We want a CNC cutting machine for small plate yards, with one oxy-fuel torch and one plasma torch on the same machine. Our customers cut thick plate with flame and thin plate with plasma, never both at once, and they don't want two machines. Plan on 120 a year. It should sell for about €18,000 without the cutting table and the plasma source, so parts and labour have to stay under €11,000.

Each torch must reach all of a 2 by 3 m plate. The table's slats stand 160 mm above the floor; flame plate goes up to 100 mm thick, plasma plate up to 15 mm. Rapid moves are 10 m/min both ways across the plate. Each torch moves up and down at 2.5 m/min, and that axis carries 20 kg. The machine gets a bay 7 m long and 5 m wide, on a concrete floor in an open shed with slag, dust and wide temperature swings. It travels on an ordinary lorry and is put together on site, so no single lift may be longer than 4.5 m or heavier than 600 kg.

Power is 220 V single phase from a 16 A outlet, and we tell buyers about 2.4 kW. The torches want oxygen at 8 bar and air at 5 bar. Gas connections follow ISO 3253, G1/4 for oxygen and G3/8 left-handed for fuel, and both torch barrels are 35 mm. A person on either side of the machine must be able to stop everything, gas and arc included.

**Design reasoning**

## What the plate and the bay demand

Both torches must reach the same 2 m of width, so the cross stroke has to cover the plate plus the closest spacing of the two carriages. With 330 mm between torches, that means more than 2.33 m. I take 2,600 mm between buffers on a rail gauge of 3,500 mm.

Lengthwise, the plate takes 3 m and the machine's own length comes on top. A truck of 2.24 m with its buffers needs about 5.3 m of rail, so two 2 m sections are too short and three fit the 7 m bay.

The moving gantry comes to about 920 kg, estimated: beam 420, trucks 340, console 70, carriages with lifters and torches 90. Reaching 10 m/min at 1 m/s² takes 920 N.

## Two rails instead of an arm

A cantilever would leave one side of the table open. The box beam I need has a second moment of area of about 141 × 10⁶ mm⁴. As a 3 m arm with two loaded carriages (1.2 kN) at its tip, it sags FL³/3EI = 0.36 mm. Carried at both ends over 3.5 m, it sags FL³/48EI = 0.04 mm. The arm would also tip over a truck that stands on a single rail. The gantry wins.

Driving only one side would save a servo. But 0.3 mm of play over the main truck's 2,080 mm roller base becomes 0.5 mm at the far rail, and that shows in the cut. Both trucks are driven, and each is homed on its own switch, which squares the gantry.

## Running on a dirty floor

Precision guides at floor level would lie in slag. I use 24 kg/m rail with a milled head, in 2 m sections on sole plates, with C45 wheels of 110 mm and brass scrapers ahead of them. The wheels have no flanges. Four cam followers on the main truck pinch the rail head, two of them in eccentric bushes, and the short truck is free sideways.

If one side jams while the other pushes at its 4.2 kN limit, the rollers take 4.2 × 3.40/2.08, about 7 kN each. The force acts 17.5 mm below the middle of the 15 mm roller plates, which see 7,000 × 17.5/(42 × 15²/6) = 78 MPa across the bush's hole; S235 yields at 235.

## Keeping the pinions in mesh

Racks of module 2 lie on the inner flanks of the rails. Each truck has a 750 W servo, a 30:1 planetary reducer and a 20-tooth pinion. It gives 2.4 × 30 × 0.9/0.02 = 3.2 kN, against roughly 0.5 kN a side for acceleration. At 10 m/min the motor turns at about 2,390 rpm. The 400 W cross servo gives 1.7 kN, where two loaded carriages need about 120 N. The rest is reserve for slag in the teeth and drag from scrapers and chains, which I can't calculate. Smaller servos are the first saving to try.

At the 4.2 kN limit the teeth push the pinion out with 4.2 × tan 20° = 1.53 kN. Two springs of 900 N hold the travel slide in mesh. Across the beam it is 0.8 kN at 2.2 kN, and one spring does. The pinions are case-hardened 16MnCr5.

## A beam that needs no long planer

The beam is a welded S235 box, 256 by 300 mm and 3,700 mm long, with a 20 mm front plate, 8 mm on the other sides and six diaphragms. A rolled hollow section costs less welding, but I couldn't fit webs inside it.

Welding leaves the front bowed, and the two size 25 profile rails need a true face. Planing 3.7 m calls for a large machine. Instead, each guide lies on a 4 mm seat of steel-filled epoxy, cast against one planed master. This choice follows the cost target.

## One motor for two carriages

Since only one torch cuts at a time, the plasma carriage needs no drive of its own. A tie rod would do, but at a spacing of up to 2,930 mm it would stick out when the carriages close up. A steel band, 40 by 0.3 mm, runs over a wheel at each end of the beam, and both carriages clamp to it by hand. Bending round the 125 mm wheels stresses it to Et/D = 500 MPa, which suits spring steel hardened to 1,200 MPa or more; a 0.5 mm band would see 840 MPa. The band's tension comes on top, and its fatigue life has yet to be worked out with both. This saves a servo, a reducer and a drive.

## Height and torch

Each lifter has 200 mm of stroke on two 16 mm shafts, with a 5 mm lead ball screw. The gear motor gives 0.8 N m at 500 rpm: 2.5 m/min, and 0.8 × 2π × 0.9/0.005 = 900 N against about 200 N for 20 kg. The screw can run back, so the motor has a brake. A capacitive ring governs flame height. Arc voltage governs plasma height, after an ohmic contact has found the plate.

The torches tilt 45° each way and slide 50 mm. The plasma torch hangs on a magnetic breakaway with three balls in vees, three crash switches and a wire tether.

## How it is made at 120 a year

Plate is laser-cut, folded or welded, then drilled and reamed in jigs; patterns for castings would have to be paid back over few machines. Lifter plates, sliders and rams are milled or sawn from aluminium, round parts are turned, and covers are 1.5 to 2 mm sheet. Servos, reducers, guides, ball screws, torches, valves, chains and electrics are bought.

## Supplies and stopping

A chain on the floor brings mains, gases and the plasma lead to the gantry, and one chain on the beam serves each carriage. Gas hoses and the plasma lead stay out of the cabinet and the beam's interior. Three filter regulators under the console set the flame torch's gas pressures.

One stop button sits on the desk, the other on the beam near the short truck. Either opens a safety relay that cuts all five drives, the gases, the igniter and the arc.

## Putting it together and reaching it later

Rails are laid first. The finished trucks go on them, then the beam drops onto one dowel a truck and is squared by jack screws before bolting. Racks, seats and guides follow, then carriages, band, lifters, torches, the beam's two chains, the console and last the supply chain. Stoppered holes in the trucks let a socket reach the mesh nuts, and three hand holes open the beam.

## Check against the brief

- **Plate 2 by 3 m:** met. Between limit switches both torches share about 2.23 m across, with about 3.55 m along.
- **Plate thickness:** met for room. The tips travel from 143 to 343 mm above the floor, and 100 mm plate tops out at 260. Cutting capacity is to be tested.
- **10 m/min:** met by motor speed, 2,390 of 3,000 rpm. **2.5 m/min and 20 kg:** met by motor rating with the torch upright, 500 rpm on a 5 mm lead and 900 N against 200 N; whether the hand clamp holds that load at a tilt is to be tested. The plasma lifter carries its full load only behind the breakaway, which is meant to drop more than a torch.
- **Bay:** met, about 6.1 by 4.4 m of 7 by 5.
- **Slag, dust and temperature swings:** to be tested. The beam's guides have wipers but no covers; if dirt gets past, they need bellows.
- **Single lifts:** met. The beam is the largest, 3.77 m over its feet and about 400 kg bare, of 4.5 m and 600 kg. At 1.35 t in all, the machine fits an ordinary lorry.
- **Power:** to be tested. Motors at full rating take 1.9 kW and the 24 V side 0.4 kW, before losses, which carry the sum past 2.4 kW. So the controller caps the axes at 10 m/min, where full torque takes 1.9 × 2,390/3,000 = 1.5 kW and leaves 0.5 kW for losses. Whether 16 A is enough isn't shown: 2.4 kW draws 10.9 A at a power factor of 1 but 16 A at 0.68, so the drives' power factor must be found.
- **8 and 5 bar at the torches:** to be tested. **35 mm barrels:** met by clamps bored to 35 mm. **Gas threads:** met. The fuel's regulator and valve have G3/8 left-handed ports too, since an oxygen hose would fit G1/4. Their union nuts, 22 mm across flats and 25.4 mm over the corners, clear those of the next valve, 40 mm away. On the regulator's ports, 24 mm apart, they would foul each other, so the upper port is 30 mm longer and its nut sits behind the lower one. Both ports pass the gas panel in 18 mm holes.
- **Stop from both sides:** provided in the circuit; to be tested.
- **€11,000:** not costed; prices of bought parts and hours of labour must be added up before release. The band, cast seats and laser-cut plate serve it.

Weak spots remain. The short truck's mesh follows the gauge: 0.5 mm wider between pinion and rack adds 0.36 mm of backlash, so the rails must be laid carefully. A beam 20 K colder than the floor shrinks by 12 × 10⁻⁶ × 3,400 × 20 = 0.8 mm and opens the mesh in the same way, by 0.6 mm of backlash. That would show in the cut and stays open: the short truck's pinion must follow its rack on the springs, or its mesh nuts be reset with the weather. Only weight holds the gantry down; catches under the rail heads aren't in the model yet, and must be added if a run into the stops lifts a wheel. A full-speed run into the main rail's stops is estimated at 10 kN a buffer, which would put about 200 MPa in a 25 mm stop at its screws. S235 this thick yields at 225, and a stop that gives way lets the gantry off its rail, so these stops are 30 mm thick: 200 × (25/30)² = 139 MPa. The run still needs a test, as does the 7 kN jam load on the rollers, once compared with their static rating.

design.py (build123d, millimetres) builds the pieces and their assembly, and ends with product, the parts list, where each made piece names the folder of its shop programs. Its other words: bodies: what moves as one, the first standing still; joins: how the copies of a body hold; joints: a tree, each at 0 in the pose drawn; stops: copies that meet at the end of a range; couples: gears, screws, belts and cables; followers: pushed along until they touch; springs: their two ends; cables: drawn only; order: each copy with the way it comes from, and how far; show: about six seconds of the product at work; stands: false if it is held, hung or bolted down; mounted: what a wall, door or bench holds; slings: cloth or cord fast to two bodies; yearly: how many are made in a year; spec: the ratings, loads, sizes and flows of such a product; drives: what moves each axis; tools: tool points with their payload. Part 1 of 5:

FILE: design.py
"""CNC gantry cutter with an oxy-fuel and a plasma torch. x runs along the rails, y along the beam, z up."""

import math
from collections import defaultdict
from dataclasses import dataclass, replace
from functools import cache
from itertools import product as combinations

from build123d import *


# ---------------------------------------------------------------- places and screw patterns

WAYS = {"+X": (1, 0, 0), "-X": (-1, 0, 0), "+Y": (0, 1, 0), "-Y": (0, -1, 0), "+Z": (0, 0, 1), "-Z": (0, 0, -1)}
HERE = Location()
CUT = Mode.SUBTRACT


def at(x=0, y=0, z=0, up="+Z", along=None):
    """A place whose z axis points `up` and whose x axis points `along`."""
    return Location(Plane((x, y, z), WAYS[along or ("+Y" if up[1] == "X" else "+X")], WAYS[up]))


def pm(half, centre=0):
    return (centre - half, centre + half)


def grid(xs=0, ys=0, zs=0, up="+Z"):
    return [at(*p, up) for p in combinations(*(v if isinstance(v, (tuple, list)) else [v] for v in (xs, ys, zs)))]


def circle(d, angles=(45, 135, 225, 315), z=0, up="+Z"):
    return [Rot(0, 0, a) * at(d / 2, 0, z, up) for a in angles]


def mirrored(half):
    """A whole outline from its right half, listed from the bottom up."""
    return [*half, *((-u, *rest) for u, *rest in reversed(half))]


@dataclass(frozen=True, eq=False)
class Screws:
    """Each place is the middle of the face that bears on the work, with z toward the head."""

    kind: str
    d: int
    length: int
    places: list

    def on(self, *frames):
        return replace(self, places=[frame * place for frame in frames for place in self.places])


PITCH = {3: 0.5, 4: 0.7, 5: 0.8, 6: 1, 8: 1.25, 10: 1.5, 12: 1.75, 16: 2}
CLEARANCE = {3: 3.4, 4: 4.5, 5: 5.5, 6: 6.6, 8: 9, 10: 11, 12: 13.5, 16: 17.5}
COUNTERBORE = {3: 6.5, 5: 9.5, 6: 11}
CAP_HEAD = {3: (5.5, 2.5), 4: (7, 3), 5: (8.5, 4), 6: (10, 5), 8: (13, 6), 10: (16, 8), 12: (18, 10), 16: (24, 14)}
LOW_HEAD_KEY = {4: 2.5, 5: 3, 6: 4, 8: 5, 10: 6}
CLINCH_SHANK = 5.4  # of a self-clinching nut M4
NUT_FLATS = {4: 7, 6: 10, 8: 13, 10: 16, 12: 18}
STANDARD = {"Cap": "ISO4762", "Button": "ISO7380", "Countersunk": "ISO10642", "Set": "ISO4026", "Hexagon": "ISO4017"}
LEAD_IN, PRESS, BOND = 0.5, 0.02, 0.04  # a bearing's interference in an N7 seat; the play for retaining compound

# ---------------------------------------------------------------- sizes

GAUGE = 3500
FLAME_Y, PLASMA_Y = 1340, 2280
FLAME_LIFT, PLASMA_LIFT = 170, 100  # the rams above their lowest place
CROSS_ENDS, CLOSED_UP, LIFT_STROKE = (380, 2980), 330, 200

# Racks and pinions; a rack's origin is at one end of its pitch line, its teeth point to +y
MODULE, PRESSURE_ANGLE, BACKLASH = 2, 20, 0.1
TOOTH_PITCH = math.pi * MODULE
RACK_TEETH, RACK_DEPTH, RACK_WIDTH = 159, 25, 20
RACK_LENGTH = RACK_TEETH * TOOTH_PITCH
RACK_SHORT = 0.3  # at each end, so that a gauge can set the pitch across a butt
RACK_BACK = MODULE - RACK_DEPTH
RACK_HOLES = [RACK_LENGTH / 2 + 250 * (k - 1.5) for k in range(4)]
PINION_TEETH, PINION_FACE, PINION_LENGTH, KEY_LENGTH = 20, 24, 36, 28
PINION_R = MODULE * PINION_TEETH / 2

# Track; origin on the floor under one end of the rail (the rear of the short truck's, the front of the main one), +y toward the other rail
TRACK_START, RAILS = -1200, 3  # three sections a side
RAIL_LENGTH = 2 * RACK_LENGTH
TRACK_LENGTH = RAILS * RAIL_LENGTH
SOLE = (120, 240, 20)
ANCHORS, ANCHOR_D = grid(0, pm(98), SOLE[2]), 18
RAIL_TOP, RAIL_HEAD, RAIL_WEB, RAIL_FOOT, RAIL_TOE = 125, 25, 5.5, 46, 8  # 24 kg/m rail as machined
RAIL_HALF = [(RAIL_FOOT, SOLE[2]), (RAIL_FOOT, SOLE[2] + RAIL_TOE), (34, SOLE[2] + RAIL_TOE), (RAIL_WEB, 38), (RAIL_WEB, 86), (RAIL_HEAD, 93), (RAIL_HEAD, RAIL_TOP - 2), (RAIL_HEAD - 2, RAIL_TOP)]
SOLE_XS = [SOLE[0] / 2, *(k * RAIL_LENGTH / 3 for k in range(1, 3 * RAILS)), TRACK_LENGTH - SOLE[0] / 2]
CLIP, CLIP_NOSE, CLIP_HEEL, CLIP_RELIEF, CLIP_Y = (40, 45, 25), 11, 7, 1.5, 60
CLIPS = [at(0, CLIP_Y, SOLE[2]), at(0, -CLIP_Y, SOLE[2], along="-X")]
CLIP_SCREW = Screws("Cap", 12, 40, [at(z=CLIP[2])])
FISHPLATE, WEB_Z = (280, 10, 40), 62
FISH_BOLTS = Screws("Cap", 12, 45, grid((*pm(50), *pm(110)), -RAIL_WEB - FISHPLATE[1], WEB_Z, "-Y"))
RACK_Z = 100
RAIL_RACKS = [Pos(k * RACK_LENGTH, RAIL_HEAD - RACK_BACK, RACK_Z) for k in range(2 * RAILS)]
RACK_SCREWS = Screws("Cap", 6, 55, grid(RACK_HOLES, RACK_BACK - 2 * RAIL_HEAD + 6.5, 0, "-Y"))
CAM_T, CAM_HALF = 12, [(140, -8), (140, 10), (110, 10), (90, 20)]
CAM_SCREWS = Screws("Countersunk", 6, 70, grid(pm(125), -CAM_T, 0, "-Y"))
CAMS = [Pos(x, -RAIL_HEAD, RACK_Z) for x in (RACK_LENGTH / 2 + 250, 4.5 * RACK_LENGTH)]
HOME_CAM = Pos(TRACK_LENGTH - RACK_LENGTH / 2 + 250, -RAIL_HEAD, RACK_Z)  # at the main rail's rear end, and low where the guide roller passes
HOME_CAM_LINE = [(-140, -8), (248, -8), (248, 20), (212, 20), (188, 8), (-140, 8)]
STOP_T, STOP_WIDTH, STOP_ZS, STOP_NECK = 30, 70, (2, 230), (46, 130)  # it reaches down over the sole plate's edge, and narrows above its screws, so that the home switch and its plunger pass as the buffer gives
STOP_SCREW_Z = 108
STOP_SCREWS = Screws("Cap", 10, 50, grid(-STOP_T, pm(13), STOP_SCREW_Z, "-X"))
BUFFER, TRAVEL_BUFFER = (20, 20), (40, 30)
STOP_BUFFER = Screws("Stud", 8, 23, [at(0, 0, 205, "+X")])
LEG_STOP = (100, 40, 100)  # stands on the rail's head
LEG_STOP_SCREWS = Screws("Cap", 12, 120, grid((-80, -48), 0, RAIL_TOP + LEG_STOP[2]))

# Trucks; origin on the floor under the rail and the beam's middle, +y toward the other rail
WALL, WALL_R = 8, 10
TRUCK_YS, SKIRT_Z, PAD_ZS = (-68, 122), 85, (740, 760)
INSIDE_YS = (TRUCK_YS[0] + WALL, TRUCK_YS[1] - WALL)
TRUCK_MID = sum(TRUCK_YS) / 2
LEG_LINE = [(310, SKIRT_Z), (310, 345), (130, PAD_ZS[0])]
MAIN_LINE = [(1120, SKIRT_Z), (1120, 335), (895, 565), (410, 565), (255, PAD_ZS[0])]
LEG_SHORTER = MAIN_LINE[0][0] - LEG_LINE[0][0]
LEG_STOPS = [Pos(LEG_SHORTER, 0, 0), at(TRACK_LENGTH - LEG_SHORTER, along="-X")]  # along the track, so that both trucks land together
LEG_AXLES, MAIN_AXLES = pm(168), pm(900)  # those of the main truck
WHEEL_D, WHEEL_W, WHEEL_SHOULDER = 110, 50, 45
WHEEL_BEARING = (25, 52, 15)  # 6205
AXLE_Z, AXLE_LENGTH = RAIL_TOP + WHEEL_D / 2, 168
SLEEVE_DS, SLEEVE_LENGTH = (25.2, 32), 34.6  # the wheel floats by 0.8, which takes up the weldment's error
BOSS_D, BOSS_LENGTH = 45, 54
CAP_D, CAP_T, CAP_RECESS = 130, 12, (40, 3)
CAP_SCREWS = Screws("Countersunk", 6, 20, circle(100, z=CAP_T))
AXLE_SCREW = Screws("Countersunk", 10, 30, [at(z=CAP_T - CAP_RECESS[1])])
NOTCH_YS, NOTCH_TOP, WINDOW_TOP = pm(67, TRUCK_MID), 140, 180  # the buffers bear on the skin above the window
COVER_T, END_COVER_TOP = 2, 325
END_COVER_SCREWS = Screws("Button", 5, 10, grid(COVER_T, pm(77, TRUCK_MID), (105, 305), "+X"))
SCRAPER = (5, 60, 50)
SCRAPER_SCREWS = Screws("Button", 5, 8, grid(COVER_T, pm(18), 160, "+X"))
TRAVEL_PLUNGER, PLUNGER_STROKE = Pos(-18, -33.5, 145), 5
TRAVEL_SWITCH_T, TRAVEL_SWITCH_HOLES = 28, (160, 200)
TRAVEL_SWITCH_SCREWS = Screws("Cap", 4, 35, grid(-TRAVEL_SWITCH_T, -34, TRAVEL_SWITCH_HOLES, "-X"))
HOME_SWITCH = Pos(COVER_T + TRAVEL_SWITCH_T, 0, 0)  # the same switch on the main truck
HOME_SWITCH_SCREWS = Screws("Cap", 4, 35, grid(0, -34, TRAVEL_SWITCH_HOLES, "+X")).on(HOME_SWITCH)
SWITCH_LEAD_HOLE, SWITCH_LEAD_D = at(COVER_T, -20, 236, "+X"), 11
SERVICE_XS, SERVICE_ZS, SERVICE_LAP = pm(148), (350, 590), 22
SERVICE_SCREWS = Screws("Button", 5, 10, grid(pm(137), TRUCK_YS[0] - COVER_T, (361, 579), "-Y"))
BULKHEAD_T, BULKHEAD_X, MAIN_BULKHEAD_X = 12, 126, 700
ROLLER_X, ROLLER_D, ROLLER_W, ROLLER_STUD = 1040, 32, 14, 12  # cam follower KR32
ROLLER_Y, ROLLER_PLATE_ZS = RAIL_HEAD + ROLLER_D / 2, (128, 143)
BUSH_D, BUSH_THROW, BUSH_FLATS, BUSH_HEAD = 18, 1, 25, 4
EYE = at(620, TRUCK_MID, MAIN_LINE[2][1])
FOOT_YS, FOOT_T = (TRUCK_YS[0], 185), 20
FOOT_TOP = PAD_ZS[1] + FOOT_T
FOOT_SCREWS = Screws("Cap", 16, 40, [*grid((-80, 0, 80), -30, FOOT_TOP), *grid(pm(80), 60, FOOT_TOP), at(0, 92, FOOT_TOP)])  # a socket passes the band wheels to each
DOWEL, DOWELS = (12, 36), grid(100, TRUCK_MID, PAD_ZS[1] - 18)  # one a truck: the jack screws square the beam about it
LEG_DUCT, LEG_DUCT_D = at(0, 42, PAD_ZS[1] + 2 * FOOT_T), 50
JACK_XS = (145, 165)
JACK_SCREWS = Screws("Hexagon", 10, 45, grid(175, pm(48, TRUCK_MID), 771, "+X"))
LEG_TRUCK, MAIN_TRUCK = HERE, at(0, GAUGE, 0, along="-X")
MAIN_TRACK = at(TRACK_START + TRACK_LENGTH, GAUGE, 0, along="-X")

# Supply chain, behind the main rail
SUPPLY_LINE, SUPPLY_R, LONG_SOLE = Pos(0, -205, 0), 150, 295
TRAY_SOLES, TRAY_WIDTH, TRAY_HEIGHT = SOLE_XS[5:9], 170, 40
TRAY_XS = (TRAY_SOLES[0] - 6, TRAY_SOLES[-1] + SOLE[0] / 2)
TRAY_SCREWS = Screws("Button", 6, 10, grid(34, pm(71), SOLE[2] + COVER_T))
SUPPLY_FOOT = at(TRAY_SOLES[0] + 4, 0, SOLE[2] + COVER_T, along="-Y")
TOW_X, TOW_Z, TOW_WIDTH, TOW_REACH = 360, SOLE[2] + COVER_T + 2 * SUPPLY_R, 100, 60  # the arm on the main truck
TOW_SCREWS = Screws("Cap", 8, 16, grid(pm(32, TOW_X), TRUCK_YS[0] - WALL, (TOW_Z - 80, TOW_Z - 40), "-Y"))
SUPPLY_HEAD = SUPPLY_LINE * at(TOW_X - 30, 0, TOW_Z, along="-Y")
INLET_AT, INLET_XS, INLET_HEIGHT = Pos(TRAY_SOLES[0], 0, SOLE[2]), (-330, -10), 260  # the tow arm passes over it
INLET_SCREWS = Screws("Cap", 8, 20, grid((-48, -22), pm(71), WALL))
UNIONS = Screws("Stud", 16, WALL, grid(INLET_XS[0], (45, 0, -45), 60, "-X"))  # M16 x 1.5 bulkheads; to ISO 3253, G3/8 left-handed for the fuel and G1/4 for the oxygen
SOCKETS, SOCKET_D = [at(INLET_XS[0], y, z, "-X") for y, z in ((-45, 215), (45, 215), (0, 135))], 42  # mains, plasma torch, plasma signals
SOCKET_SCREWS = Screws("Cap", 4, 10, grid(pm(23.5), pm(23.5), 4))


# Drives; origin on the pinion's axis at the reducer's flange, +y away from the rack
@dataclass(frozen=True, eq=False)
class Servo:
    """A servo motor and its 30:1 planetary reducer."""

    frame: int
    pilot: int
    gear_length: int
    stack: int
    motor_length: int
    motor_pilot: int
    shaft: int
    output: int
    key: int
    flange_screws: Screws
    motor_screws: Screws

    @property
    def key_floor(self):
        """From the output shaft's axis, to DIN 6885."""
        return (self.output - self.key - 1) / 2

    @property
    def keyway_to(self):
        return self.key_floor + self.key + 0.3

    @property
    def hub(self):
        return self.output + 12


RATIO, SLIDE_T, SHAFT_END, MESH_TRAVEL = 30, 12, -42, 2
SERVO_750 = Servo(80, 60, 95, 130, 145, 70, 19, 20, 6, Screws("Cap", 6, 20, circle(70, z=-SLIDE_T, up="-Z")), Screws("Cap", 5, 20, circle(90, z=140)))
SERVO_400 = Servo(60, 40, 72, 102, 120, 50, 14, 16, 5, Screws("Cap", 5, 20, circle(52, z=-SLIDE_T, up="-Z")), Screws("Cap", 4, 20, circle(70, z=112)))
PILOT_DEPTH = 3.5
PINION_SCREW = Screws("Cap", 6, 16, [at(z=SHAFT_END - 2, up="-Z")])
GUARD_T, GUARD_HALF = 1.5, 32.5  # the pinions' guards
TRAVEL_GUARD_SCREWS = Screws("Button", 4, 8, grid(pm(GUARD_HALF + 7), 20, -SLIDE_T - GUARD_T, "-Z"))
GROOVE, GROOVE_PLAY = 1.5, 0.2  # rails and blocks line up in grooves before their screws are tightened; the flanks back the screws up
MINI_HEIGHT, MINI_RAIL, MINI_BLOCK = 16, (15, 10), 32  # MGN15C; origin under the rail's middle
MINI_RAIL_LENGTH, MINI_BLOCK_LENGTH, MINI_BLOCKS = 90, 42.1, grid(0, pm(21.5))  # two blocks on each rail take the pinion's overhang as a couple
MINI_RAIL_SCREWS = Screws("Cap", 4, 18, grid(0, (-40, 0, 40), GROOVE - SLIDE_T, "-Z"))
MINI_BLOCK_SCREWS = Screws("Cap", 3, 14, grid(pm(12.5), pm(10), MINI_HEIGHT + SLIDE_T - GROOVE))
DRIVE_HEIGHT, DRIVE_RAIL, DRIVE_BLOCK = 30, (20, 17.5), 44  # HGR20T with HGH20CA, likewise
DRIVE_RAIL_SCREWS = Screws("Cap", 6, 20, grid(0, pm(30), GROOVE - SLIDE_T, "-Z"))
DRIVE_BLOCK_SCREWS = Screws("Cap", 5, 16, grid(pm(16), pm(18), DRIVE_HEIGHT + SLIDE_T - GROOVE))
DECK_Z, CROSS_DECK_Z = DRIVE_HEIGHT - 2 * GROOVE, 2 * GROOVE - SLIDE_T - MINI_HEIGHT  # the faces toward the slides
# A spring gives 900 N. At peak force the teeth push a travel pinion out with 1530 N, against two springs, and the cross pinion with 800 N, against one
SPRING_WIRE, SPRING_D, SPRING_COILS, SPRING_FREE, SPRING_FITTED = 4.5, 24, 5, 52, 44
SPRING_SLEEVE = (9, 14)
LUG, LUG_DROP = (25, 12, 12), DECK_Z / 2  # spring set; origin on the rod's axis
POST_DROP, LUG_Y = LUG_DROP - CROSS_DECK_Z, LUG[1] + SPRING_FITTED
SPRING_ROD = Screws("Hexagon", 8, 80, [at(up="-Y")])
POST_SCREWS = {drop: Screws("Cap", 5, 20, grid(pm(8), LUG[1] / 2, -drop - SLIDE_T, "-Z")) for drop in (POST_DROP, LUG_DROP)}
LUG_SCREWS = POST_SCREWS[LUG_DROP].on(Pos(0, LUG_Y, 0))
TRAVEL_DRIVE = Pos(0, RAIL_HEAD - RACK_BACK + PINION_R, RACK_Z - PINION_FACE / 2 - SHAFT_END)
TRAVEL_GUIDES = [at(x, 0, DECK_Z + GROOVE, "-Z", "-X") for x in pm(67)]
TRAVEL_SPRINGS, HANGING = [Pos(x, -41, LUG_DROP) for x in pm(104)], at(up="-Z", along="-X")
MESH_HOLES = [at(place.position.X, TRUCK_YS[1], TRAVEL_DRIVE.position.Z + LUG_DROP, "+Y") for place in TRAVEL_SPRINGS]  # a socket reaches the mesh nuts with the truck on its rail
DECK_SCREWS = Screws("Cap", 6, 25, grid(0, (-23, 29), DECK_Z, "-Z"))
DECK_SEATS = [Pos(x, 0, 0) for x in pm(BULKHEAD_X)]
CROSS_GUIDE_END = MINI_RAIL_LENGTH + 2
CROSS_GUIDES = [Pos(x, CROSS_GUIDE_END / 2, CROSS_DECK_Z - GROOVE) for x in pm(48)]
CROSS_GUIDE_BLOCKS = [guide * place for guide in CROSS_GUIDES for place in MINI_BLOCKS]
CROSS_SPRING = at(0, 121, LUG_DROP, along="-X")
CROSS_DECK_SCREWS = Screws("Cap", 6, 20, grid((-56, -38, 38, 56), -8.5, CROSS_DECK_Z - SLIDE_T / 2, "-Y"))

# Beam; origin on the floor under its near end
BEAM_LENGTH, BEAM_X, BEAM_ZS, FRONT_T = 3700, 130, (780, 1080), 20
SEAT_T, SEAT_SHOULDER, SEAT_MARGIN = 4, (8, 3), 2.5  # the guides' seats take up the weldment's bow
FACE_X = BEAM_X - SEAT_T
BEAM_MID = sum(BEAM_ZS) / 2
BOX_XS, BOX_ZS = (WALL - BEAM_X, FACE_X - FRONT_T), (BEAM_ZS[0] + WALL, BEAM_ZS[1] - WALL)
DIAPHRAGM_YS = [400 + 540 * k for k in range(6)]
CABLE_WAY, BAND_WAY, END_WAY = ((-104, -14), pm(50, BEAM_MID)), (pm(7, 35), pm(30, BEAM_MID)), (pm(60), pm(110, BEAM_MID))  # the band has a slot of its own, away from the cables
WAY_R, TRIM_T = 25, 3
HAND_HOLES, HAND_HOLE, HAND_LAP = [at(-BEAM_X, (a + b) / 2, BEAM_MID, "-X") for a, b in zip(DIAPHRAGM_YS[::2], DIAPHRAGM_YS[1::2])], (180, 140), 20  # one between each pair of diaphragms
HAND_SCREWS = Screws("Button", 5, 10, grid(pm(100), pm(80), COVER_T))
BEAM_INLET = at(-BEAM_X, 3630, 901, "-X")  # for the trucks' and switches' cables
BEAM_EARTH = Screws("Cap", 6, 10, [at(-BEAM_X - 1, 3660, 975, "-X", "+Z")])
FLANGE_T, ACCESS_D = 12, 32
GUIDE_ZS, GUIDE_START, GUIDE_HOLES, GUIDE_PITCH, GUIDE_HEIGHT, GUIDE_RAIL = pm(110, BEAM_MID), 50, 60, 60, 40, (23, 22)  # HGR25 with HGH25CA
GUIDE_LENGTH = (GUIDE_HOLES - 1) * GUIDE_PITCH + 40
GUIDES = [at(BEAM_X, GUIDE_START, z, "+X") for z in GUIDE_ZS]
GUIDE_SCREWS = Screws("Cap", 6, 30, grid([20 + GUIDE_PITCH * k for k in range(GUIDE_HOLES)], 0, 13))
LEDGE, LEDGE_START, BEAM_RACK_X, BEAM_RACK_Z = (35, 12), 300, 165, 997
BEAM_RACKS = [at(BEAM_RACK_X, LEDGE_START + (k + 1) * RACK_LENGTH, BEAM_RACK_Z, along="-Y") for k in range(3)]
LEDGE_SCREWS = Screws("Cap", 6, 25, grid(RACK_HOLES, -14, -RACK_WIDTH / 2 - LEDGE[1], "-Z"))
BAND_W, BAND_T, BAND_X, BAND_D, BAND_YS = 40, 0.3, 160, 125, (140, 3610)
BAND_ENDS = [at(BAND_X - BAND_D / 2, BAND_YS[0], BEAM_MID), at(BAND_X - BAND_D / 2, BAND_YS[1], BEAM_MID, "-Z")]
BAND_FACE = FACE_X - BAND_X + BAND_D / 2  # the beam's face, from a band wheel's axis
BAND_WHEEL_W, BAND_RIM, BAND_RIM_D, BAND_BEARING = 44, 1.5, 129, (15, 32, 9)  # 6002
BAND_WINDOW, BAND_SPACER = (pm(72), pm(31)), (16, 20)
ANGLE, ANGLE_LENGTH, FORK_GAP = (60, 40, 6), 60, 48
FORK_SIDES = [HERE, Rot(180, 0, 0)]
FORK_SCREWS, FORK_SLOT = Screws("Cap", 6, 20, grid(BAND_FACE + ANGLE[2], pm(15), 49, "+X")), 8
BAND_PIN_SCREW = Screws("Countersunk", 6, 16, [at(z=FORK_GAP / 2 + ANGLE[2])])
TENSIONER, TENSIONERS = (12, 16, 36), [Pos(BAND_FACE, 48, z) for z in pm(50)]
TENSIONER_SCREWS = Screws("Cap", 5, 25, grid(TENSIONER[0], 0, pm(11.5), "+X"))
TENSION_SCREW = Screws("Set", 6, 25, [at(5, 7, 0, "+Y")])
BAND_COVER, BAND_PILLAR, BAND_SLOT = (260, 144), 50, 3  # the band leaves a cover by a slot that is this much wider all round, too narrow for a finger (ISO 13857)
NIP_GUARD_SCREWS = Screws("Button", 5, 10, grid(BAND_FACE + COVER_T, 108, pm(18), "+X"))
BAND_PILLARS = Screws("Stud", 6, 10, [at(BAND_FACE, -60, -50, "+X"), at(BAND_FACE, 100, 50, "+X")])
END_CAP_X, END_CAP_TOP, CAP_PILLAR = 110, 1060, 65
CAP_PILLARS = Screws("Stud", 6, 10, grid(pm(80), 0, (850, 1020), "-Y"))
CARRIAGE_HALF = 105
CROSS_STOP, HARD_BUFFER = (60, 40, 25), (20, 10)  # short and hard, so that no carriage runs on into a band cover or the main truck
CROSS_STOPS = [at(FACE_X, CROSS_ENDS[0] - CARRIAGE_HALF - HARD_BUFFER[1], 1068), at(FACE_X, CROSS_ENDS[1] + CLOSED_UP + CARRIAGE_HALF + HARD_BUFFER[1], 1068, "-Z")]
CROSS_STOP_SCREWS = Screws("Cap", 6, 70, grid(CROSS_STOP[0], (-32, -20), -3, "+X"))
CROSS_BUFFER = Screws("Stud", 6, 12, [at(50, 0, 0, "+Y")])
LEVER_AT, LEVER_LENGTH, LEVER_SWING, LEVER_PUSH = Pos(42, 0, -22), 82, 45, 42  # it trips at 20 degrees, 19 before the buffer
PLASMA_DOG_Y = -40  # the edge of the plasma carriage that meets the far switch
CROSS_SWITCHES = [Pos(60, y, BEAM_ZS[0]) for y in (CROSS_ENDS[0] - CARRIAGE_HALF + LEVER_PUSH, CROSS_ENDS[1] + CLOSED_UP + PLASMA_DOG_Y - LEVER_PUSH)]
CROSS_SWITCH_SCREWS = Screws("Cap", 4, 35, grid(pm(20), 0, -28, "-Z"))
CROSS_SWITCH_HOLE, CROSS_SWITCH_HOLE_D = at(-65, 0, WALL), 14
STOP_BOX = at(-BEAM_X, 280, BEAM_MID, "-X")
STOP_BOX_SCREWS = Screws("Cap", 4, 10, grid(pm(42), 0, 3))
TROUGH_LENGTH, TROUGH_START, TROUGH_XS, TROUGH_HEIGHT = 1620, 140, (-128, 78), 95  # they end short of the plugs over the main truck's screws
TROUGHS = [Pos(0, TROUGH_START + (k + 0.5) * TROUGH_LENGTH, BEAM_ZS[1]) for k in range(2)]
TROUGH_SCREWS = Screws("Button", 6, 10, grid(-95, (*pm(690), *pm(230)), COVER_T))
TROUGH_SLOT, TROUGH_SLOT_PITCH, TROUGH_SLOTS = (12, 60), 25, 64
CHAIN_X, CHAIN, CHAIN_PITCH, CHAIN_GAP, CHAIN_FLOOR = 10, (120, 60), 62, 120, 4
CHAIN_MID = TROUGH_START + TROUGH_LENGTH
CHAIN_FEET = [at(CHAIN_X, CHAIN_MID - CHAIN_GAP, BEAM_ZS[1] + COVER_T, along="-X"), at(CHAIN_X, CHAIN_MID + CHAIN_GAP, BEAM_ZS[1] + COVER_T)]
CHAIN_SCREWS = Screws("Button", 6, 12, grid(pm(25), 30, CHAIN_FLOOR))
FLAME_CHAIN, PLASMA_CHAIN = (1240, 170, 600), (1025, 150, 540)  # from the fixed end to the bend; its radius; to where the upper run comes level
SUPPLY_CHAIN = (1960, SUPPLY_R, 1900)

# Carriages; origin on the floor under the beam's middle, in the plane of the torch
PLATE_XS = (BEAM_X + GUIDE_HEIGHT, BEAM_X + GUIDE_HEIGHT + 15)
PLATE_HALF = [(CARRIAGE_HALF, 1080), (85, 1100), (55, 1100, 4), (55, 1170)]
FLAME_PLATE_BOTTOM, PLASMA_PLATE_BOTTOM, DRIVE_ARM_Y = 748, 765, 205
BLOCKS = [at(BEAM_X, y, z, "+X") for y in pm(62) for z in GUIDE_ZS]
BLOCK_SCREWS = Screws("Cap", 6, 16, grid(pm(17.5), pm(17.5), GUIDE_HEIGHT + 8.5))
CROSS_DRIVE = at(BEAM_RACK_X + PINION_R, 140, BEAM_RACK_Z - PINION_FACE / 2 - SHAFT_END, along="-Y")
CROSS_GUARD_SCREWS = Screws("Button", 4, 8, grid(PLATE_XS[1] + GUARD_T, pm(20, CROSS_DRIVE.position.Y), 957, "+X"))
ARM_BUFFER = Screws("Stud", 6, 12, [at(sum(PLATE_XS) / 2, DRIVE_ARM_Y, 962, "+Y")])
HOOD_XS, HOOD_ZS, HOOD_DEPTH = (146, 258), (1100, 1275), 100
HOOD_SCREWS = Screws("Button", 5, 10, grid(sum(PLATE_XS) / 2, DRIVE_ARM_Y + COVER_T, (1120, 1180), "+Y"))
BAND_CLAMP_AT, BAND_CLAMP, BAND_GROOVE = Pos(PLATE_XS[0], -85, BEAM_MID), (20, 35, 64), 42  # 7 under the rack's screws
BAND_CLAMP_SCREWS = Screws("Cap", 6, 30, grid(15, 0, pm(26.5), "+X"))
PAD_D, PAD_T, PAD_RECESS = 35, 9, 4
KNOB_STUD, BAND_KNOB_STUD = 45, 16
STEM_D, STEM_LENGTH, STEM_THREAD = 14, 150, 30  # brings the band clamp's knob out past the lifter
STEM_KNOB = Screws("Stud", 8, BAND_KNOB_STUD, [at(up="-Z")])
POST_HALF, POST_T, POST_WEB_T, SHELF_ZS = 56, 4, 8, (1464, 1470)
POST_LINE = [(155, 1105), (184, 1105), (184, 1366, 5), (255, 1366), (285, SHELF_ZS[0]), (-60, SHELF_ZS[0]), (-60, 1450), (115, 1410, 30), (155, 1230, 100)]
POST_ARCH = [(184, 1440, 25), (240, 1440, 25), (240, 1366)]  # in the plasma post, over the lifter's plugs
POST_FIXINGS = Screws("Cap", 8, 20, grid(PLATE_XS[0] - POST_WEB_T, pm(35), (1115, 1155), "-X"))
SHELF_LINE = [(-65, -220, 8), (85, -220, 8), (85, -90, 10), (110, -65, 10), (300, -65, 5), (300, 65, 5), (-65, 65, 8)]
CHAIN_HEAD = Pos(CHAIN_X, -200, SHELF_ZS[1])
SHELF_DUCTS, SHELF_DUCT_D = grid((215, 247), -30, SHELF_ZS[1]), 20
JUNCTION, JUNCTION_BOX = Pos(150, 20, SHELF_ZS[1]), (80, 64, 45)
JUNCTION_SCREWS = Screws("Cap", 4, 12, [at(x, 0, SHELF_ZS[0] - SHELF_ZS[1], "-Z") for x in pm(32)])
VALVE_X, VALVE_BRACKET_T = 318, 3
VALVES = [Pos(VALVE_X, y, 1530) for y in (-40, 0, 40)]
VALVE_SCREWS = Screws("Cap", 4, 10, grid(-VALVE_BRACKET_T, 0, pm(18), "-X"))
VALVE_BRACKET_SCREWS = Screws("Cap", 6, 10, grid(280, pm(35), SHELF_ZS[1] + VALVE_BRACKET_T))

# Lifters
LIFTER_AT = Pos(255, 0, 690)
LIFTER_X, LIFTER_Y, LIFTER_HEIGHT, BACK_T, LIFTER_COVER_T = 58, 60, 670, 12, 1.5
REBATE, REBATE_PLAY, FRAME_R, WIPER_T, WIPER_GRIP = 1, 0.25, 3, 3, 0.4
BOTTOM_ZS, TOP_ZS, LID_ZS = (0, 15), (371, 393), (LIFTER_HEIGHT - 15, LIFTER_HEIGHT)
EAR_ZS, EAR = (130, 355), (82, 24)
EAR_SCREWS = Screws("Cap", 8, 25, grid(-LIFTER_X, pm(72), EAR_ZS, "+X"))
FRAME_SCREWS = {zs: Screws("Cap", 5, 16, grid(5.5 - LIFTER_X - BACK_T, pm(45), sum(zs) / 2, "-X")) for zs in (BOTTOM_ZS, TOP_ZS, LID_ZS)}
COVER_SEAM = pm(0.5, sum(TOP_ZS) / 2)  # the motor has a cover of its own
COVER_HEIGHTS = {BOTTOM_ZS: sum(BOTTOM_ZS) / 2, TOP_ZS: TOP_ZS[0] + 5, LID_ZS: sum(LID_ZS) / 2}
LIFTER_COVER_SCREWS = {zs: Screws("Button", 4, 8, [at(30, s * (LIFTER_Y + LIFTER_COVER_T), z, "+Y" if s > 0 else "-Y") for s in pm(1)]) for zs, z in COVER_HEIGHTS.items()}
MOTOR_COVER_SCREW = Screws("Button", 4, 8, [at(LIFTER_X + LIFTER_COVER_T, 0, TOP_ZS[1] - 5, "+X")])
SHAFT_D, SHAFT_YS, SHAFT_SEAT = 16, pm(41), 4
SHAFT_ZS = (BOTTOM_ZS[1] - SHAFT_SEAT, TOP_ZS[0] + SHAFT_SEAT)
SHAFT_FOOT_SCREW, SHAFT_HEAD_SCREW = Screws("Countersunk", 6, 25, [at(up="-Z")]), Screws("Cap", 6, 35, [at(z=TOP_ZS[1])])
SHAFTS = [Pos(0, y, 0) for y in SHAFT_YS]
END_BUFFER = (30, 3)  # too thin to give as far as the limit switches can
SLIDER_XS, SLIDER_Y, SLIDER_HEIGHT = (-43, 37), 58, 116
BUSHING, BUSHING_PROUD, BUSHING_SPACER = (28, 70), 17, (20, 25)  # LM16LUU; the peak force at the farthest torch loads each with 1900 N, of 2350 static
SLIDER_LOW = BOTTOM_ZS[1] + END_BUFFER[1] + BUSHING_PROUD
BUSHING_SUNK = BUSHING[1] - BUSHING_PROUD
SCREW_D, SCREW_LEAD, SCREW_END, NUT_D, NUT_LENGTH, SCREW_WAY = 16, 5, 105, 28, 32, 20  # SFU1605
NUT_SCREWS = Screws("Cap", 5, 20, circle(38, z=SLIDER_HEIGHT + 10))
SCREW_BEARING, SCREW_LIP, BEARING_PROUD = (12, 32, 10), 26, 3  # 6201; the upper one pilots the bridge
BEARING_TOP = TOP_ZS[1] + BEARING_PROUD
BRIDGE, BRIDGE_ZS, BRIDGE_BORE, BRIDGE_WINDOW = 60, (TOP_ZS[1], 455), 28, 26
COUPLING_ZS = (410, 442)
COUPLING_SCREWS = Screws("Set", 4, 8, grid(12.5, 0, pm(8, sum(COUPLING_ZS) / 2), "+X"))
LIFT_MOTOR_SCREWS = Screws("Cap", 5, 80, circle(70, z=BRIDGE_ZS[1] + 8))
LIFTER_DUCT, LIFTER_DUCT_D = at(-40, -19, TOP_ZS[1]), 14
LIFTER_PLUGS = Screws("Stud", 16, 10, [Pos(duct.position.X - LIFTER_AT.position.X, duct.position.Y, LIFTER_HEIGHT) for duct in SHELF_DUCTS])  # motor and brake; M12 T-coded, in threads M16 x 1.5
RAM, RAM_R, RAM_PLAY = (70, 50, 250), 3, 1
RAM_SCREWS = Screws("Cap", 6, 80, grid(pm(26), pm(16), 66))
RAM_DOWEL, RAM_DOWELS = (8, 20), grid(pm(26), 0, 0)
LIMIT_BOARD, LIMIT_BOARD_AT, LIMIT_SPACER = (66, 350), at(4 - LIFTER_X, 0, (BOTTOM_ZS[1] + TOP_ZS[0]) / 2, "+X"), 4
LIMIT_BOARD_SCREWS = Screws("Cap", 3, 12, grid(pm(29), pm(140), 1.6))  # a key reaches them between ram and shafts
LIMIT_SWITCHES = [at(2, -169.5, 1.6), at(2, 169.5, 1.6, along="-X")]  # pressed 2.5 where the buffers touch, with 3.5 left
BOARD_T, LIMIT_TERMINAL, SWITCH_BUTTON, BUTTON_STROKE = 1.6, (-19, 166), Pos(0, 5, 11.5), 6

# Torch holders; origin on the bar's axis under the ram, and a torch's on its own axis
HOLDER_Z = -RAM[2] - 97
CROSS_BLOCK, CROSS_BLOCK_ZS, HOLDER_R, SLIT = (70, 56), (-46, 47), 4, 2
NECK_D, NECK_SPIGOT, NECK_STUD = 40, (30, 25), Screws("Stud", 16, 24, [at(z=-RAM[2], up="-Z")])
NECK_GROOVE, HINGE_WALL, HINGE_HALF = (27, 9), 4, 12
NECK_SCREW = Screws("Set", 8, 12, [at(0, NECK_GROOVE[0] / 2 + 12, 34, "+Y")])
HOLDER_KNOB = Screws("Stud", 8, KNOB_STUD, [at(0, -CROSS_BLOCK[1] / 2, -28, "-Y")])
BAR_D, BAR_COLLAR, BAR_TRAVEL, BAR_NOSE, BAR_TILT = 25, 32, 25, 107, 45
SPIGOT, FLAT_Y, FLAT_Z, FLAT_WIDTH = (20, 19), -8.5, 9, 7  # a set screw from below stands on its sunk flat, and so keeps the torch upright to the tilt's arc
SPIGOT_SCREW, SPIGOT_SCREW_FREE = Screws("Set", 6, 25, [at(0, FLAT_Y - 25, FLAT_Z, "-Y")]), 9  # so much of it stands in a clearance hole
BAR_HALF = CROSS_BLOCK[0] / 2 + BAR_TRAVEL
TILT_PLATE_T = 3
BAR_SCREW = Screws("Cap", 8, 20, [at(z=-BAR_HALF - TILT_PLATE_T, up="-Z")])
TILT_PIN, TILT_PIN_AT, TILT_PIN_SEAT, TILT_PLAY = (8, 70), at(-CROSS_BLOCK[0] / 2, 0, 24, "-X"), 14, 0.2  # runs in an arc of the plate on the bar's end
PLATE_PIN, PLATE_PIN_AT = (3, 8), at(0, -8.5, -BAR_HALF - TILT_PLATE_T, "-Z")
TORCH_D, TORCH_CLAMP = 35, (76, 52, 70)
TORCH_CLAMP_SCREWS = Screws("Cap", 6, 45, grid(28, -TORCH_CLAMP[1] / 2, pm(18), "-Y"))
DISC_D, DISC_T, DISC_GAP, KEEPER_T = 80, 20, 1, 8  # breakaway mount
MAGNET, MAGNET_GAP, MAGNETS = (20, 10), 0.2, circle(50, (70, 190, 310), DISC_T)  # they are glued against a shim, so that the plate stands on the balls alone
MAGNET_SEAT = MAGNET[1] + MAGNET_GAP - DISC_GAP
BALL_D, BALL_SUNK, BALL_ANGLES, VEE_START = 8, 1, (30, 150, 270), 26
BALLS = circle(66, BALL_ANGLES, DISC_T)
VEE_DEPTH = BALL_D / math.sqrt(2) - BALL_SUNK - DISC_GAP
CRASH_SENSORS = circle(56, (110, 230, 350), DISC_T)  # in series: whichever way the plate tips, one of them lets go
TETHER_SCREW = Screws("Button", 6, 8, circle(60, (150,), -1, "-Z"))
TETHER_EYES = [TETHER_SCREW.places[0] * Pos(0, 0, -1) * Rot(0, 0, 90), TORCH_CLAMP_SCREWS.places[1] * Rot(0, 0, 180)]
PROBE_ZS, PROBE_HALF, PROBE_D, PROBE_PLAY, PROBES = (-120, -100), (26, 56), 14, 0.1, grid(-10, pm(42), -100)
PROBE_SCREWS = Screws("Set", 6, 8, [at(TORCH_D / 2 + 8, 0, -110, "+X"), *grid(-10 - PROBE_D / 2 - 8, pm(42), -110, "-X")])
INLETS, INLET_DS = circle(34, (240, 0, 120), 215), (16.5, 13, 13)  # fuel G3/8 left-handed, preheat oxygen and cutting oxygen G1/4
TEE_LENGTH, TEE_NIPPLE, PILOT_NIPPLE = 34, (0, -26, 24), (0, -18, 70)  # the igniter's gas is taken off behind the fuel's arrestor
PILOT_KNEE, PILOT_AIM, PILOT_LENGTH = -78, -250, 24  # its flame reaches under the tip from 35 above and 30 beside it
OHMIC_ZS, OHMIC_TAB = (-207, -199), (0, 19, -196)
GAS_BORE, TORCH_BORE, ORIFICE, TIP_Z, ARRESTOR_LENGTH = 6, 3, 1.6, -235, 82

# Console; origin at the top of the beam's far end
CONSOLE_AT = Pos(0, BEAM_LENGTH, BEAM_ZS[1])
CONSOLE_W, CONSOLE_BACK, CONSOLE_TOP, CONSOLE_SEAM, CONSOLE_WALL_TOP, FLOOR_T = 560, -280, 690, 565, 580, 3
BRACKET_T, SHEET_PLAY = 6, 0.5  # the play of a folded cover on a weldment, each side; its screws spring the flanges shut
BRACKET_LINE = [(FLANGE_T, -300), (90, -300), (CONSOLE_W, -175), (CONSOLE_W, -BRACKET_T), (FLANGE_T, -BRACKET_T)]
FLANGE_SCREWS = Screws("Cap", 12, 25, grid(pm(85), FLANGE_T, (-32, -268), "+Y"))
VENT, HIGH_VENTS, LOW_VENTS = (180, 8), (-20, -38, -56), (20, 38, 56, 74, 92)  # the bracket holds gas fittings only: it is open to the air, and shut toward cabinet and beam
ENTRY_AT, ENTRY, ENTRY_RIM, ENTRY_T = Pos(-193, 102, 0), (76, 84), 14, 4  # every cable leaves the cabinet by this sealed plate, behind the bracket
ENTRY_SCREWS = Screws("Button", 4, 8, grid(pm(45), pm(49), -ENTRY_T, "-Z"))
POWER, SIGNAL, SWITCH, THIN, HOSE, LEAD = 9, 7, 6, 4, 14, 16  # diameters of the cables
ENTRY_ROWS = [{"plasma lifter": POWER, "flame lifter": POWER, "torch": POWER, "cross encoder": SIGNAL, "cross motor": POWER},
              {"earth": THIN, "main motor": POWER, "leg motor": POWER, "beam stop": SWITCH},
              {"": 0, "main encoder": SIGNAL, "near switch": SWITCH, "leg encoder": SIGNAL},
              {"": 0, "home switch": SWITCH, "far switch": SWITCH, "travel switch": SWITCH},
              {"": 0, "mains": POWER, "plasma signals": SIGNAL}]
ENTRIES = {name: (d, Pos(14 * (2 - i), 16 * (j - 2), 0)) for j, row in enumerate(ENTRY_ROWS) for i, (name, d) in enumerate(row.items()) if name}
FLOOR_SCREWS = Screws("Cap", 6, 10, grid(pm(95), (45, CONSOLE_W - 45), FLOOR_T))
BELLY_SLOPE = math.degrees(math.atan2(BRACKET_LINE[2][1] - BRACKET_LINE[1][1], BRACKET_LINE[2][0] - BRACKET_LINE[1][0]))
BELLY_AT, BELLY_LENGTH = Pos(0, *BRACKET_LINE[1]) * Rot(BELLY_SLOPE, 0, 0), 478
BELLY_SCREWS = Screws("Button", 4, 12, [*grid(BEAM_X, (60, 420), 16, "+X"), *grid(-BEAM_X, (60, 420), 16, "-X")])
REGULATORS = [at(BEAM_X, y, -55, "+X") for y in (180, 315, 450)]
REGULATOR_SCREWS = Screws("Cap", 5, 16, grid(pm(17), 0, -BRACKET_T, "-Z"))
REGULATOR_PORTS = grid(0, pm(12), 0)
PORT_DS, PORT_HOLES = (INLET_DS[0], 11, 11), (18, 15, 15)  # the fuel's come first, G3/8 left-handed
PORT_TAILS = ((28, 58), (28, 28), (28, 28))  # side by side, the fuel's union nuts would foul each other
HOSE_WAYS = [at(-BEAM_X, *tuple(place.position)[1:], "-X") for place in REGULATORS]
DESK_LINE = [(BEAM_X, 25), (385, 62), (385, 95), (BEAM_X, 155)]
DESK_SLOPE = math.degrees(math.atan2(DESK_LINE[3][1] - DESK_LINE[2][1], DESK_LINE[2][0] - BEAM_X))
DESK_AT = Pos(BEAM_X, CONSOLE_W / 2, DESK_LINE[3][1]) * Rot(0, DESK_SLOPE, 0) * Pos(100, 0, 0)
SWITCH_PLATE, BUTTON_D = (120, 480), 22
SWITCH_PLATE_SCREWS = Screws("Button", 4, 6, grid(pm(52), pm(232), COVER_T))
STOP_BUTTON, BUTTONS = Pos(-10, -170, COVER_T), grid(0, [-80 + 52 * k for k in range(6)], COVER_T)
CONTROLLER_AT, CONTROLLER, CONTROLLER_DEPTH = at(BEAM_X, CONSOLE_W / 2, 360, "+X"), (530, 350, 8), 70
CONTROLLER_SCREWS = Screws("Button", 4, 12, grid((-252, 0, 252), pm(165), CONTROLLER[2]))
DOOR_AT, DOOR = at(CONSOLE_BACK, CONSOLE_W / 2, 288, "-X", "-Y"), (552, 540)
DOOR_SCREWS = Screws("Button", 4, 6, grid(pm(268), (-240, 0, 240), COVER_T))
FILTER, FILTER_BORE, MAT = (150, 12), 116, (120, 8)
FILTERS = [at(150, 160, COVER_T), at(-150, -160, COVER_T)]  # the fan blows in through the upper one, and keeps the cabinet under pressure
FAN_AT = FILTERS[0] * at(z=-COVER_T, up="-Z")
FILTER_FIXINGS = Screws("Button", 4, 20, grid(pm(52.5), pm(52.5), FILTER[1]))
FAN_SCREWS = FILTER_FIXINGS.on(at(z=-COVER_T, up="-Z"))
ROOF_OUT = COVER_T + SHEET_PLAY
ROOF_SCREWS = Screws("Button", 4, 8, [*grid((-220, 70), -ROOF_OUT, 572, "-Y"), *grid((-220, 70), CONSOLE_W + ROOF_OUT, 572, "+Y")])
PANEL_AT, PANEL, PANEL_T, RIB_T = at(-11, CONSOLE_W / 2, 290, "-X", "-Y"), 530, 4, 5  # the panel and all on it
PANEL_SCREWS = Screws("Cap", 5, 10, grid(pm(248), pm(215), 0))
SERVO_DRIVES, SERVO_DRIVE_SCREWS = grid((-195, -120, -45), 165), Screws("Cap", 4, 8, grid(0, pm(86), 4))
SERVO_PLUGS, HEIGHT_PLUGS = {"motor": -55, "mains": -15, "encoder": 20, "steps": 55}, {"supply": -54, "controller": -18, "lifter": 18, "arc": 54}
HEIGHT_UNITS, HEIGHT_UNIT_SCREWS = grid(120, (205, 105)), Screws("Cap", 4, 8, grid(pm(81), 0, 4))
FILTER_AT, FILTER_SCREWS = Pos(-160, -10, 0), Screws("Cap", 4, 8, grid(pm(56), 0, 4))
RELAY_BOARD, RELAY_SPACER, TERMINAL_HEIGHT = (160, 100), 8, 10
RELAY_BOARD_AT = Pos(120, -20, RELAY_SPACER)
RELAY_TERMINALS = {"supply": (-58, -42), "controller": (22, -42), "torch": (-10, 42), "arc": (52, 42)}
RELAY_BOARD_SCREWS = Screws("Cap", 3, 14, grid(pm(75), pm(45), BOARD_T))
DIN_AT, DIN_SCREWS = Pos(-50, -165, 0), Screws("Button", 4, 6, grid(pm(160), 0, 1))  # EN 60715 rail, 35 x 7.5
DIN_UNITS = {"Breaker": (-140, 36, 85, 70), "Contactor": (-92, 45, 80, 90), "Safety relay": (-50, 22.5, 100, 115), "Power supply": (15, 86, 125, 129), "Terminal row": (112, 84, 50, 45)}
PANEL_EARTH, FLOOR_EARTH, DOOR_EARTH = at(190, -165), at(-240, 233, FLOOR_T), at(70, -60, 0, "-Z")  # each with a screw of its own, on bare metal


def earth_screw(place, t):
    return Screws("Button", 6, 12, [place * at(z=-t, up="-Z")])

# ---------------------------------------------------------------- features, for use inside a BuildPart


def block(xs, ys, zs, mode=Mode.ADD):
    with Locations((sum(xs) / 2, sum(ys) / 2, sum(zs) / 2)):
        Box(abs(xs[1] - xs[0]), abs(ys[1] - ys[0]), abs(zs[1] - zs[0]), mode=mode)


def rod(d, zs, places=(HERE,), mode=Mode.ADD):
    with Locations(*(place * Pos(0, 0, sum(zs) / 2) for place in places)):
        Cylinder(d / 2, abs(zs[1] - zs[0]), mode=mode)


def hole(d, depth, places):
    rod(d, (-depth, 0), places, CUT)


def outline(plane, points):
    """A sketch through the points; a third number rounds that corner."""
    with BuildSketch(plane) as sketch:
        Polygon(*(p[:2] for p in points), align=None)
        for u, v, radius in (p for p in points if len(p) > 2):
            fillet(sketch.vertices().sort_by_distance((u, v, 0))[0], radius)
    return sketch.sketch


def profile(axis, span, points, mode=Mode.ADD):
    """Extrudes an outline along an axis: (y, z) along X, (x, z) along Y, (x, y) along Z."""
    low, high = sorted(span)
    plane = {"X": Plane.YZ.offset(low), "Y": Plane.XZ.offset(-high), "Z": Plane.XY.offset(low)}[axis]
    extrude(outline(plane, points), high - low, dir=plane.z_dir, mode=mode)


def rectangle(us, vs, radius=0):
    return [(us[i], vs[j], radius) if radius else (us[i], vs[j]) for i, j in ((0, 0), (1, 0), (1, 1), (0, 1))]


def hexagon(flats):
    return [(flats / math.sqrt(3) * math.cos(k * math.pi / 3), flats / math.sqrt(3) * math.sin(k * math.pi / 3)) for k in range(6)]


def turn(points, mode=Mode.ADD):
    """Revolves (radius, z) points about z."""
    revolve(outline(Plane.XZ, points), Axis.Z, mode=mode)


@cache
def form_tool(*points):
    with BuildPart() as tool:
        turn(points)
    return tool.part


def plunge(places, *points):
    tool = form_tool(*points)
    with Locations(*places):
        add(tool, mode=CUT)


def slots(places, length, width, depth):
    with BuildSketch(*(Plane(place) for place in places)) as sketch:
        SlotOverall(length, width)
    extrude(sketch.sketch, -depth, mode=CUT)


def sheet_faces(line, t, radius):
    """Both faces of a folded sheet that lies left of the line, with the radii of its bends."""
    points = [Vector(*p) for p in line]
    lefts = [Vector(a.Y - b.Y, b.X - a.X).normalized() for a, b in zip(points, points[1:])]
    outer, inner = [line[0]], [tuple(points[0] + lefts[0] * t)[:2]]
    for point, a, b in zip(points[1:], lefts, lefts[1:]):
        radii = (radius + t, radius) if a.cross(b).Z > 0 else (radius, radius + t)
        outer.append((point.X, point.Y, radii[0]))
        inner.append((*tuple(point + (a + b) * (t / (1 + a.dot(b))))[:2], radii[1]))
    return [*outer, line[-1]], [*inner, tuple(points[-1] + lefts[-1] * t)[:2]]


def fold(axis, span, line, t, radius=None):
    outer, inner = sheet_faces(line, t, radius or t)
    profile(axis, span, outer + inner[::-1])


def clearance(screws, sunk=0, depth=None):
    """Clearance holes, with a countersink or with a counterbore that rises `sunk` above the head's seat."""
    r, end = CLEARANCE[screws.d] / 2, -(depth or screws.length)
    if screws.kind == "Countersunk":
        mouth = [(r, r - 1.12 * screws.d), (1.12 * screws.d, 0), (0, 0)]
    elif sunk:
        mouth = [(r, 0), (COUNTERBORE[screws.d] / 2, 0), (COUNTERBORE[screws.d] / 2, sunk), (0, sunk)]
    else:
        mouth = [(r, 0), (0, 0)]
    plunge(screws.places, (0, end), (r, end), *mouth)


def tapped(screws, through=False):
    """Tapped holes at the thread's outside diameter. A blind one goes on as a drilled hole with its point."""
    r, pitch = screws.d / 2, PITCH[screws.d]
    if through:
        return hole(screws.d, screws.length + (through if through is not True else 15), screws.places)
    thread = screws.length + math.ceil(1.5 * pitch)
    drilled, core = thread + math.ceil(2 * pitch), r - pitch / 2
    plunge(screws.places, (0, 0), (0, -drilled - 0.6 * core), (core, -drilled), (core, -thread), (r, -thread), (r, 0))


def clinched(screws):
    """Holes for self-clinching nuts."""
    hole(CLINCH_SHANK, screws.length, screws.places)


def seat(d, depth, places):
    """A flat-bottomed seat with a lead-in."""
    plunge(places, (0, 0), (0, -depth), (d / 2, -depth), (d / 2, -LEAD_IN), (d / 2 + LEAD_IN, 0))


# ---------------------------------------------------------------- track


def sole_plate(reach):
    profile("Z", (0, SOLE[2]), rectangle(pm(SOLE[0] / 2), (-reach, SOLE[1] / 2), 8))
    tapped(CLIP_SCREW.on(*CLIPS), through=True)
    hole(ANCHOR_D, SOLE[2], ANCHORS)  # for M16 floor anchors


@cache
def make_sole_plate():
    with BuildPart() as plate:
        sole_plate(SOLE[1] / 2)
    return plate.part


@cache
def make_sole_plate_long():
    """Reaches on under the supply chain's tray; the first one takes the chain's foot and the inlet plate too."""
    with BuildPart() as plate:
        sole_plate(LONG_SOLE)
        for screws in (TRAY_SCREWS, CHAIN_SCREWS.on(Pos(-TRAY_SOLES[0], 0, 0) * SUPPLY_FOOT), INLET_SCREWS.on(Pos(0, 0, SOLE[2]))):
            tapped(screws.on(SUPPLY_LINE), through=SOLE[2])
    return plate.part

@cache
def make_supply_tray():
    y, z = TRAY_WIDTH / 2, SOLE[2]
    with BuildPart() as tray:
        fold("X", TRAY_XS, [(-y, z + TRAY_HEIGHT), (-y, z), (y, z), (y, z + TRAY_HEIGHT)], COVER_T)
        clearance(TRAY_SCREWS.on(*(Pos(x, 0, 0) for x in TRAY_SOLES)))
        clearance(CHAIN_SCREWS.on(SUPPLY_FOOT))
    return tray.part


@cache
def make_inlet_plate():
    """Stands in the open at the supply chain's fixed end, with the gases low and the sockets high."""
    with BuildPart() as plate:
        fold("Y", pm(TRAY_WIDTH / 2), [(INLET_XS[0], INLET_HEIGHT), (INLET_XS[0], 0), (INLET_XS[1], 0)], WALL, WALL_R)
        clearance(INLET_SCREWS)
        tapped(UNIONS, through=True)
        hole(SOCKET_D, WALL, SOCKETS)
        tapped(SOCKET_SCREWS.on(*SOCKETS), through=True)
    return plate.part


CLIP_STEP_Y = RAIL_FOOT - CLIP_Y
CLIP_YS = (CLIP_STEP_Y - CLIP_NOSE, CLIP_STEP_Y - CLIP_NOSE + CLIP[1])


@cache
def make_rail_clip():
    """A strap that stands only on its heel and on the rail's toe, and is pushed up against the foot's edge."""
    with BuildPart() as clip:
        block(pm(CLIP[0] / 2), CLIP_YS, (0, CLIP[2]))
        block(pm(CLIP[0]), (CLIP_YS[0], CLIP_STEP_Y), (0, RAIL_TOE), CUT)
        block(pm(CLIP[0]), (CLIP_STEP_Y, CLIP_YS[1] - CLIP_HEEL), (0, CLIP_RELIEF), CUT)
        clearance(CLIP_SCREW)
    return clip.part


@cache
def make_fishplate():
    with BuildPart() as plate:
        block(pm(FISHPLATE[0] / 2), (-RAIL_WEB - FISHPLATE[1], -RAIL_WEB), pm(FISHPLATE[2] / 2, WEB_Z))
        clearance(FISH_BOLTS)
    return plate.part


def rack_teeth():
    """The bar with its teeth; each end is half a tooth."""
    slope = math.tan(math.radians(PRESSURE_ANGLE))
    tip, root = TOOTH_PITCH / 4 + MODULE * slope, TOOTH_PITCH / 4 - 1.25 * MODULE * slope
    gaps = [((k + 0.5) * TOOTH_PITCH + u, v) for k in range(RACK_TEETH) for u, v in ((-tip, MODULE), (-root, -1.25 * MODULE), (root, -1.25 * MODULE), (tip, MODULE))]
    profile("Z", pm(RACK_WIDTH / 2), [(RACK_SHORT, RACK_BACK), (RACK_SHORT, MODULE), *gaps, (RACK_LENGTH - RACK_SHORT, MODULE), (RACK_LENGTH - RACK_SHORT, RACK_BACK)])


@cache
def make_rail_rack():
    with BuildPart() as rack:
        rack_teeth()
        tapped(RACK_SCREWS)
    return rack.part


@cache
def make_limit_cam():
    with BuildPart() as cam:
        profile("Y", (-CAM_T, 0), mirrored(CAM_HALF))
        clearance(CAM_SCREWS)
    return cam.part


@cache
def make_home_cam():
    with BuildPart() as cam:
        profile("Y", (-CAM_T, 0), HOME_CAM_LINE)
        clearance(CAM_SCREWS)
    return cam.part


@cache
def make_end_stop():
    with BuildPart() as stop:
        profile("X", (-STOP_T, 0), mirrored([(STOP_WIDTH / 2, STOP_ZS[0], 6), (STOP_WIDTH / 2, STOP_SCREW_Z, 20), (STOP_NECK[0] / 2, STOP_NECK[1], 20), (STOP_NECK[0] / 2, STOP_ZS[1], 6)]))
        clearance(STOP_SCREWS)
        tapped(STOP_BUFFER, through=True)
    return stop.part


@cache
def make_end_plate():
    """Holds the second rail lengthwise on its sole plates"""
    with BuildPart() as plate:
        profile("X", (-STOP_T, 0), rectangle(pm(STOP_WIDTH / 2), (STOP_ZS[0], RAIL_TOP), 6))
        clearance(STOP_SCREWS)
    return plate.part


@cache
def make_leg_stop():
    with BuildPart() as stop:
        block((-LEG_STOP[0], 0), pm(LEG_STOP[1] / 2), (RAIL_TOP, RAIL_TOP + LEG_STOP[2]))
        clearance(LEG_STOP_SCREWS)
        tapped(STOP_BUFFER)
    return stop.part


# ---------------------------------------------------------------- trucks


def axle_places(xs):
    """On the outer cheek's face, z pointing outward."""
    return grid(xs, TRUCK_YS[0], AXLE_Z, "-Y")


def inner_cheek(line):
    profile("Y", (INSIDE_YS[1], TRUCK_YS[1]), mirrored(sheet_faces(line, WALL, WALL_R)[0]))
    hole(ACCESS_D, WALL, MESH_HOLES)


def outer_cheek(line, axles):
    profile("Y", (TRUCK_YS[0], INSIDE_YS[0]), mirrored(sheet_faces(line, WALL, WALL_R)[0]))
    opening = [(low + SERVICE_LAP, high - SERVICE_LAP) for low, high in (SERVICE_XS, SERVICE_ZS)]
    profile("Y", TRUCK_YS, rectangle(*opening, 15), CUT)
    tapped(SERVICE_SCREWS, through=True)
    hole(WHEEL_BEARING[0], WALL, axle_places(axles))
    tapped(CAP_SCREWS.on(*axle_places(axles)), through=True)


def truck_skin(line):
    fold("Y", INSIDE_YS, line, WALL, WALL_R)
    profile("X", pm(WALL, line[0][0]), [(NOTCH_YS[0], 0), (NOTCH_YS[1], 0), (NOTCH_YS[1], WINDOW_TOP, 12), (NOTCH_YS[0], WINDOW_TOP, 12)], CUT)
    tapped(END_COVER_SCREWS.on(Pos(line[0][0], 0, 0)), through=True)


def switch_holes(frame, flipped):
    """Room in a skin for the limit switch's upper nut and its grommet."""
    for _, y, z in (TRAVEL_SWITCH_SCREWS.places[1].position, SWITCH_LEAD_HOLE.position):
        hole(16, WALL, [frame * at(0, 2 * TRUCK_MID - y if flipped else y, z, "+X")])


def truck_pad(line):
    block(pm(line[-1][0]), TRUCK_YS, PAD_ZS)
    tapped(FOOT_SCREWS, through=True)
    rod(DOWEL[0], pm(DOWEL[1]), DOWELS, CUT)
    hole(LEG_DUCT_D, 100, [LEG_DUCT])


@cache
def make_leg_inner_cheek():
    with BuildPart() as cheek:
        inner_cheek(LEG_LINE)
    return cheek.part


@cache
def make_leg_outer_cheek():
    with BuildPart() as cheek:
        outer_cheek(LEG_LINE, LEG_AXLES)
    return cheek.part


@cache
def make_leg_skin():
    with BuildPart() as skin:
        truck_skin(LEG_LINE)
        switch_holes(Pos(LEG_LINE[0][0], 0, 0), flipped=True)
    return skin.part


@cache
def make_leg_pad():
    with BuildPart() as pad:
        truck_pad(LEG_LINE)
    return pad.part


@cache
def make_main_inner_cheek():
    with BuildPart() as cheek:
        inner_cheek(MAIN_LINE)
    return cheek.part


@cache
def make_main_outer_cheek():
    with BuildPart() as cheek:
        outer_cheek(MAIN_LINE, MAIN_AXLES)
        tapped(TOW_SCREWS, through=True)
    return cheek.part


@cache
def make_main_skin():
    with BuildPart() as skin:
        truck_skin(MAIN_LINE)
        switch_holes(Pos(MAIN_LINE[0][0], 0, 0), flipped=False)
        hole(CLEARANCE[12], WALL, [EYE])
    return skin.part


@cache
def make_main_pad():
    with BuildPart() as pad:
        truck_pad(MAIN_LINE)
    return pad.part


@cache
def make_drive_bulkhead():
    """Ties the cheeks above the wheel and carries one end of the drive's deck"""
    deck = TRAVEL_DRIVE.position.Z + DECK_Z + SLIDE_T
    with BuildPart() as bulkhead:
        profile("X", pm(BULKHEAD_T / 2), [(28, deck), (INSIDE_YS[1], deck), (INSIDE_YS[1], 330), (INSIDE_YS[0], 330), (INSIDE_YS[0], 250), (28, 250, 12)])
        tapped(DECK_SCREWS.on(TRAVEL_DRIVE))
    return bulkhead.part
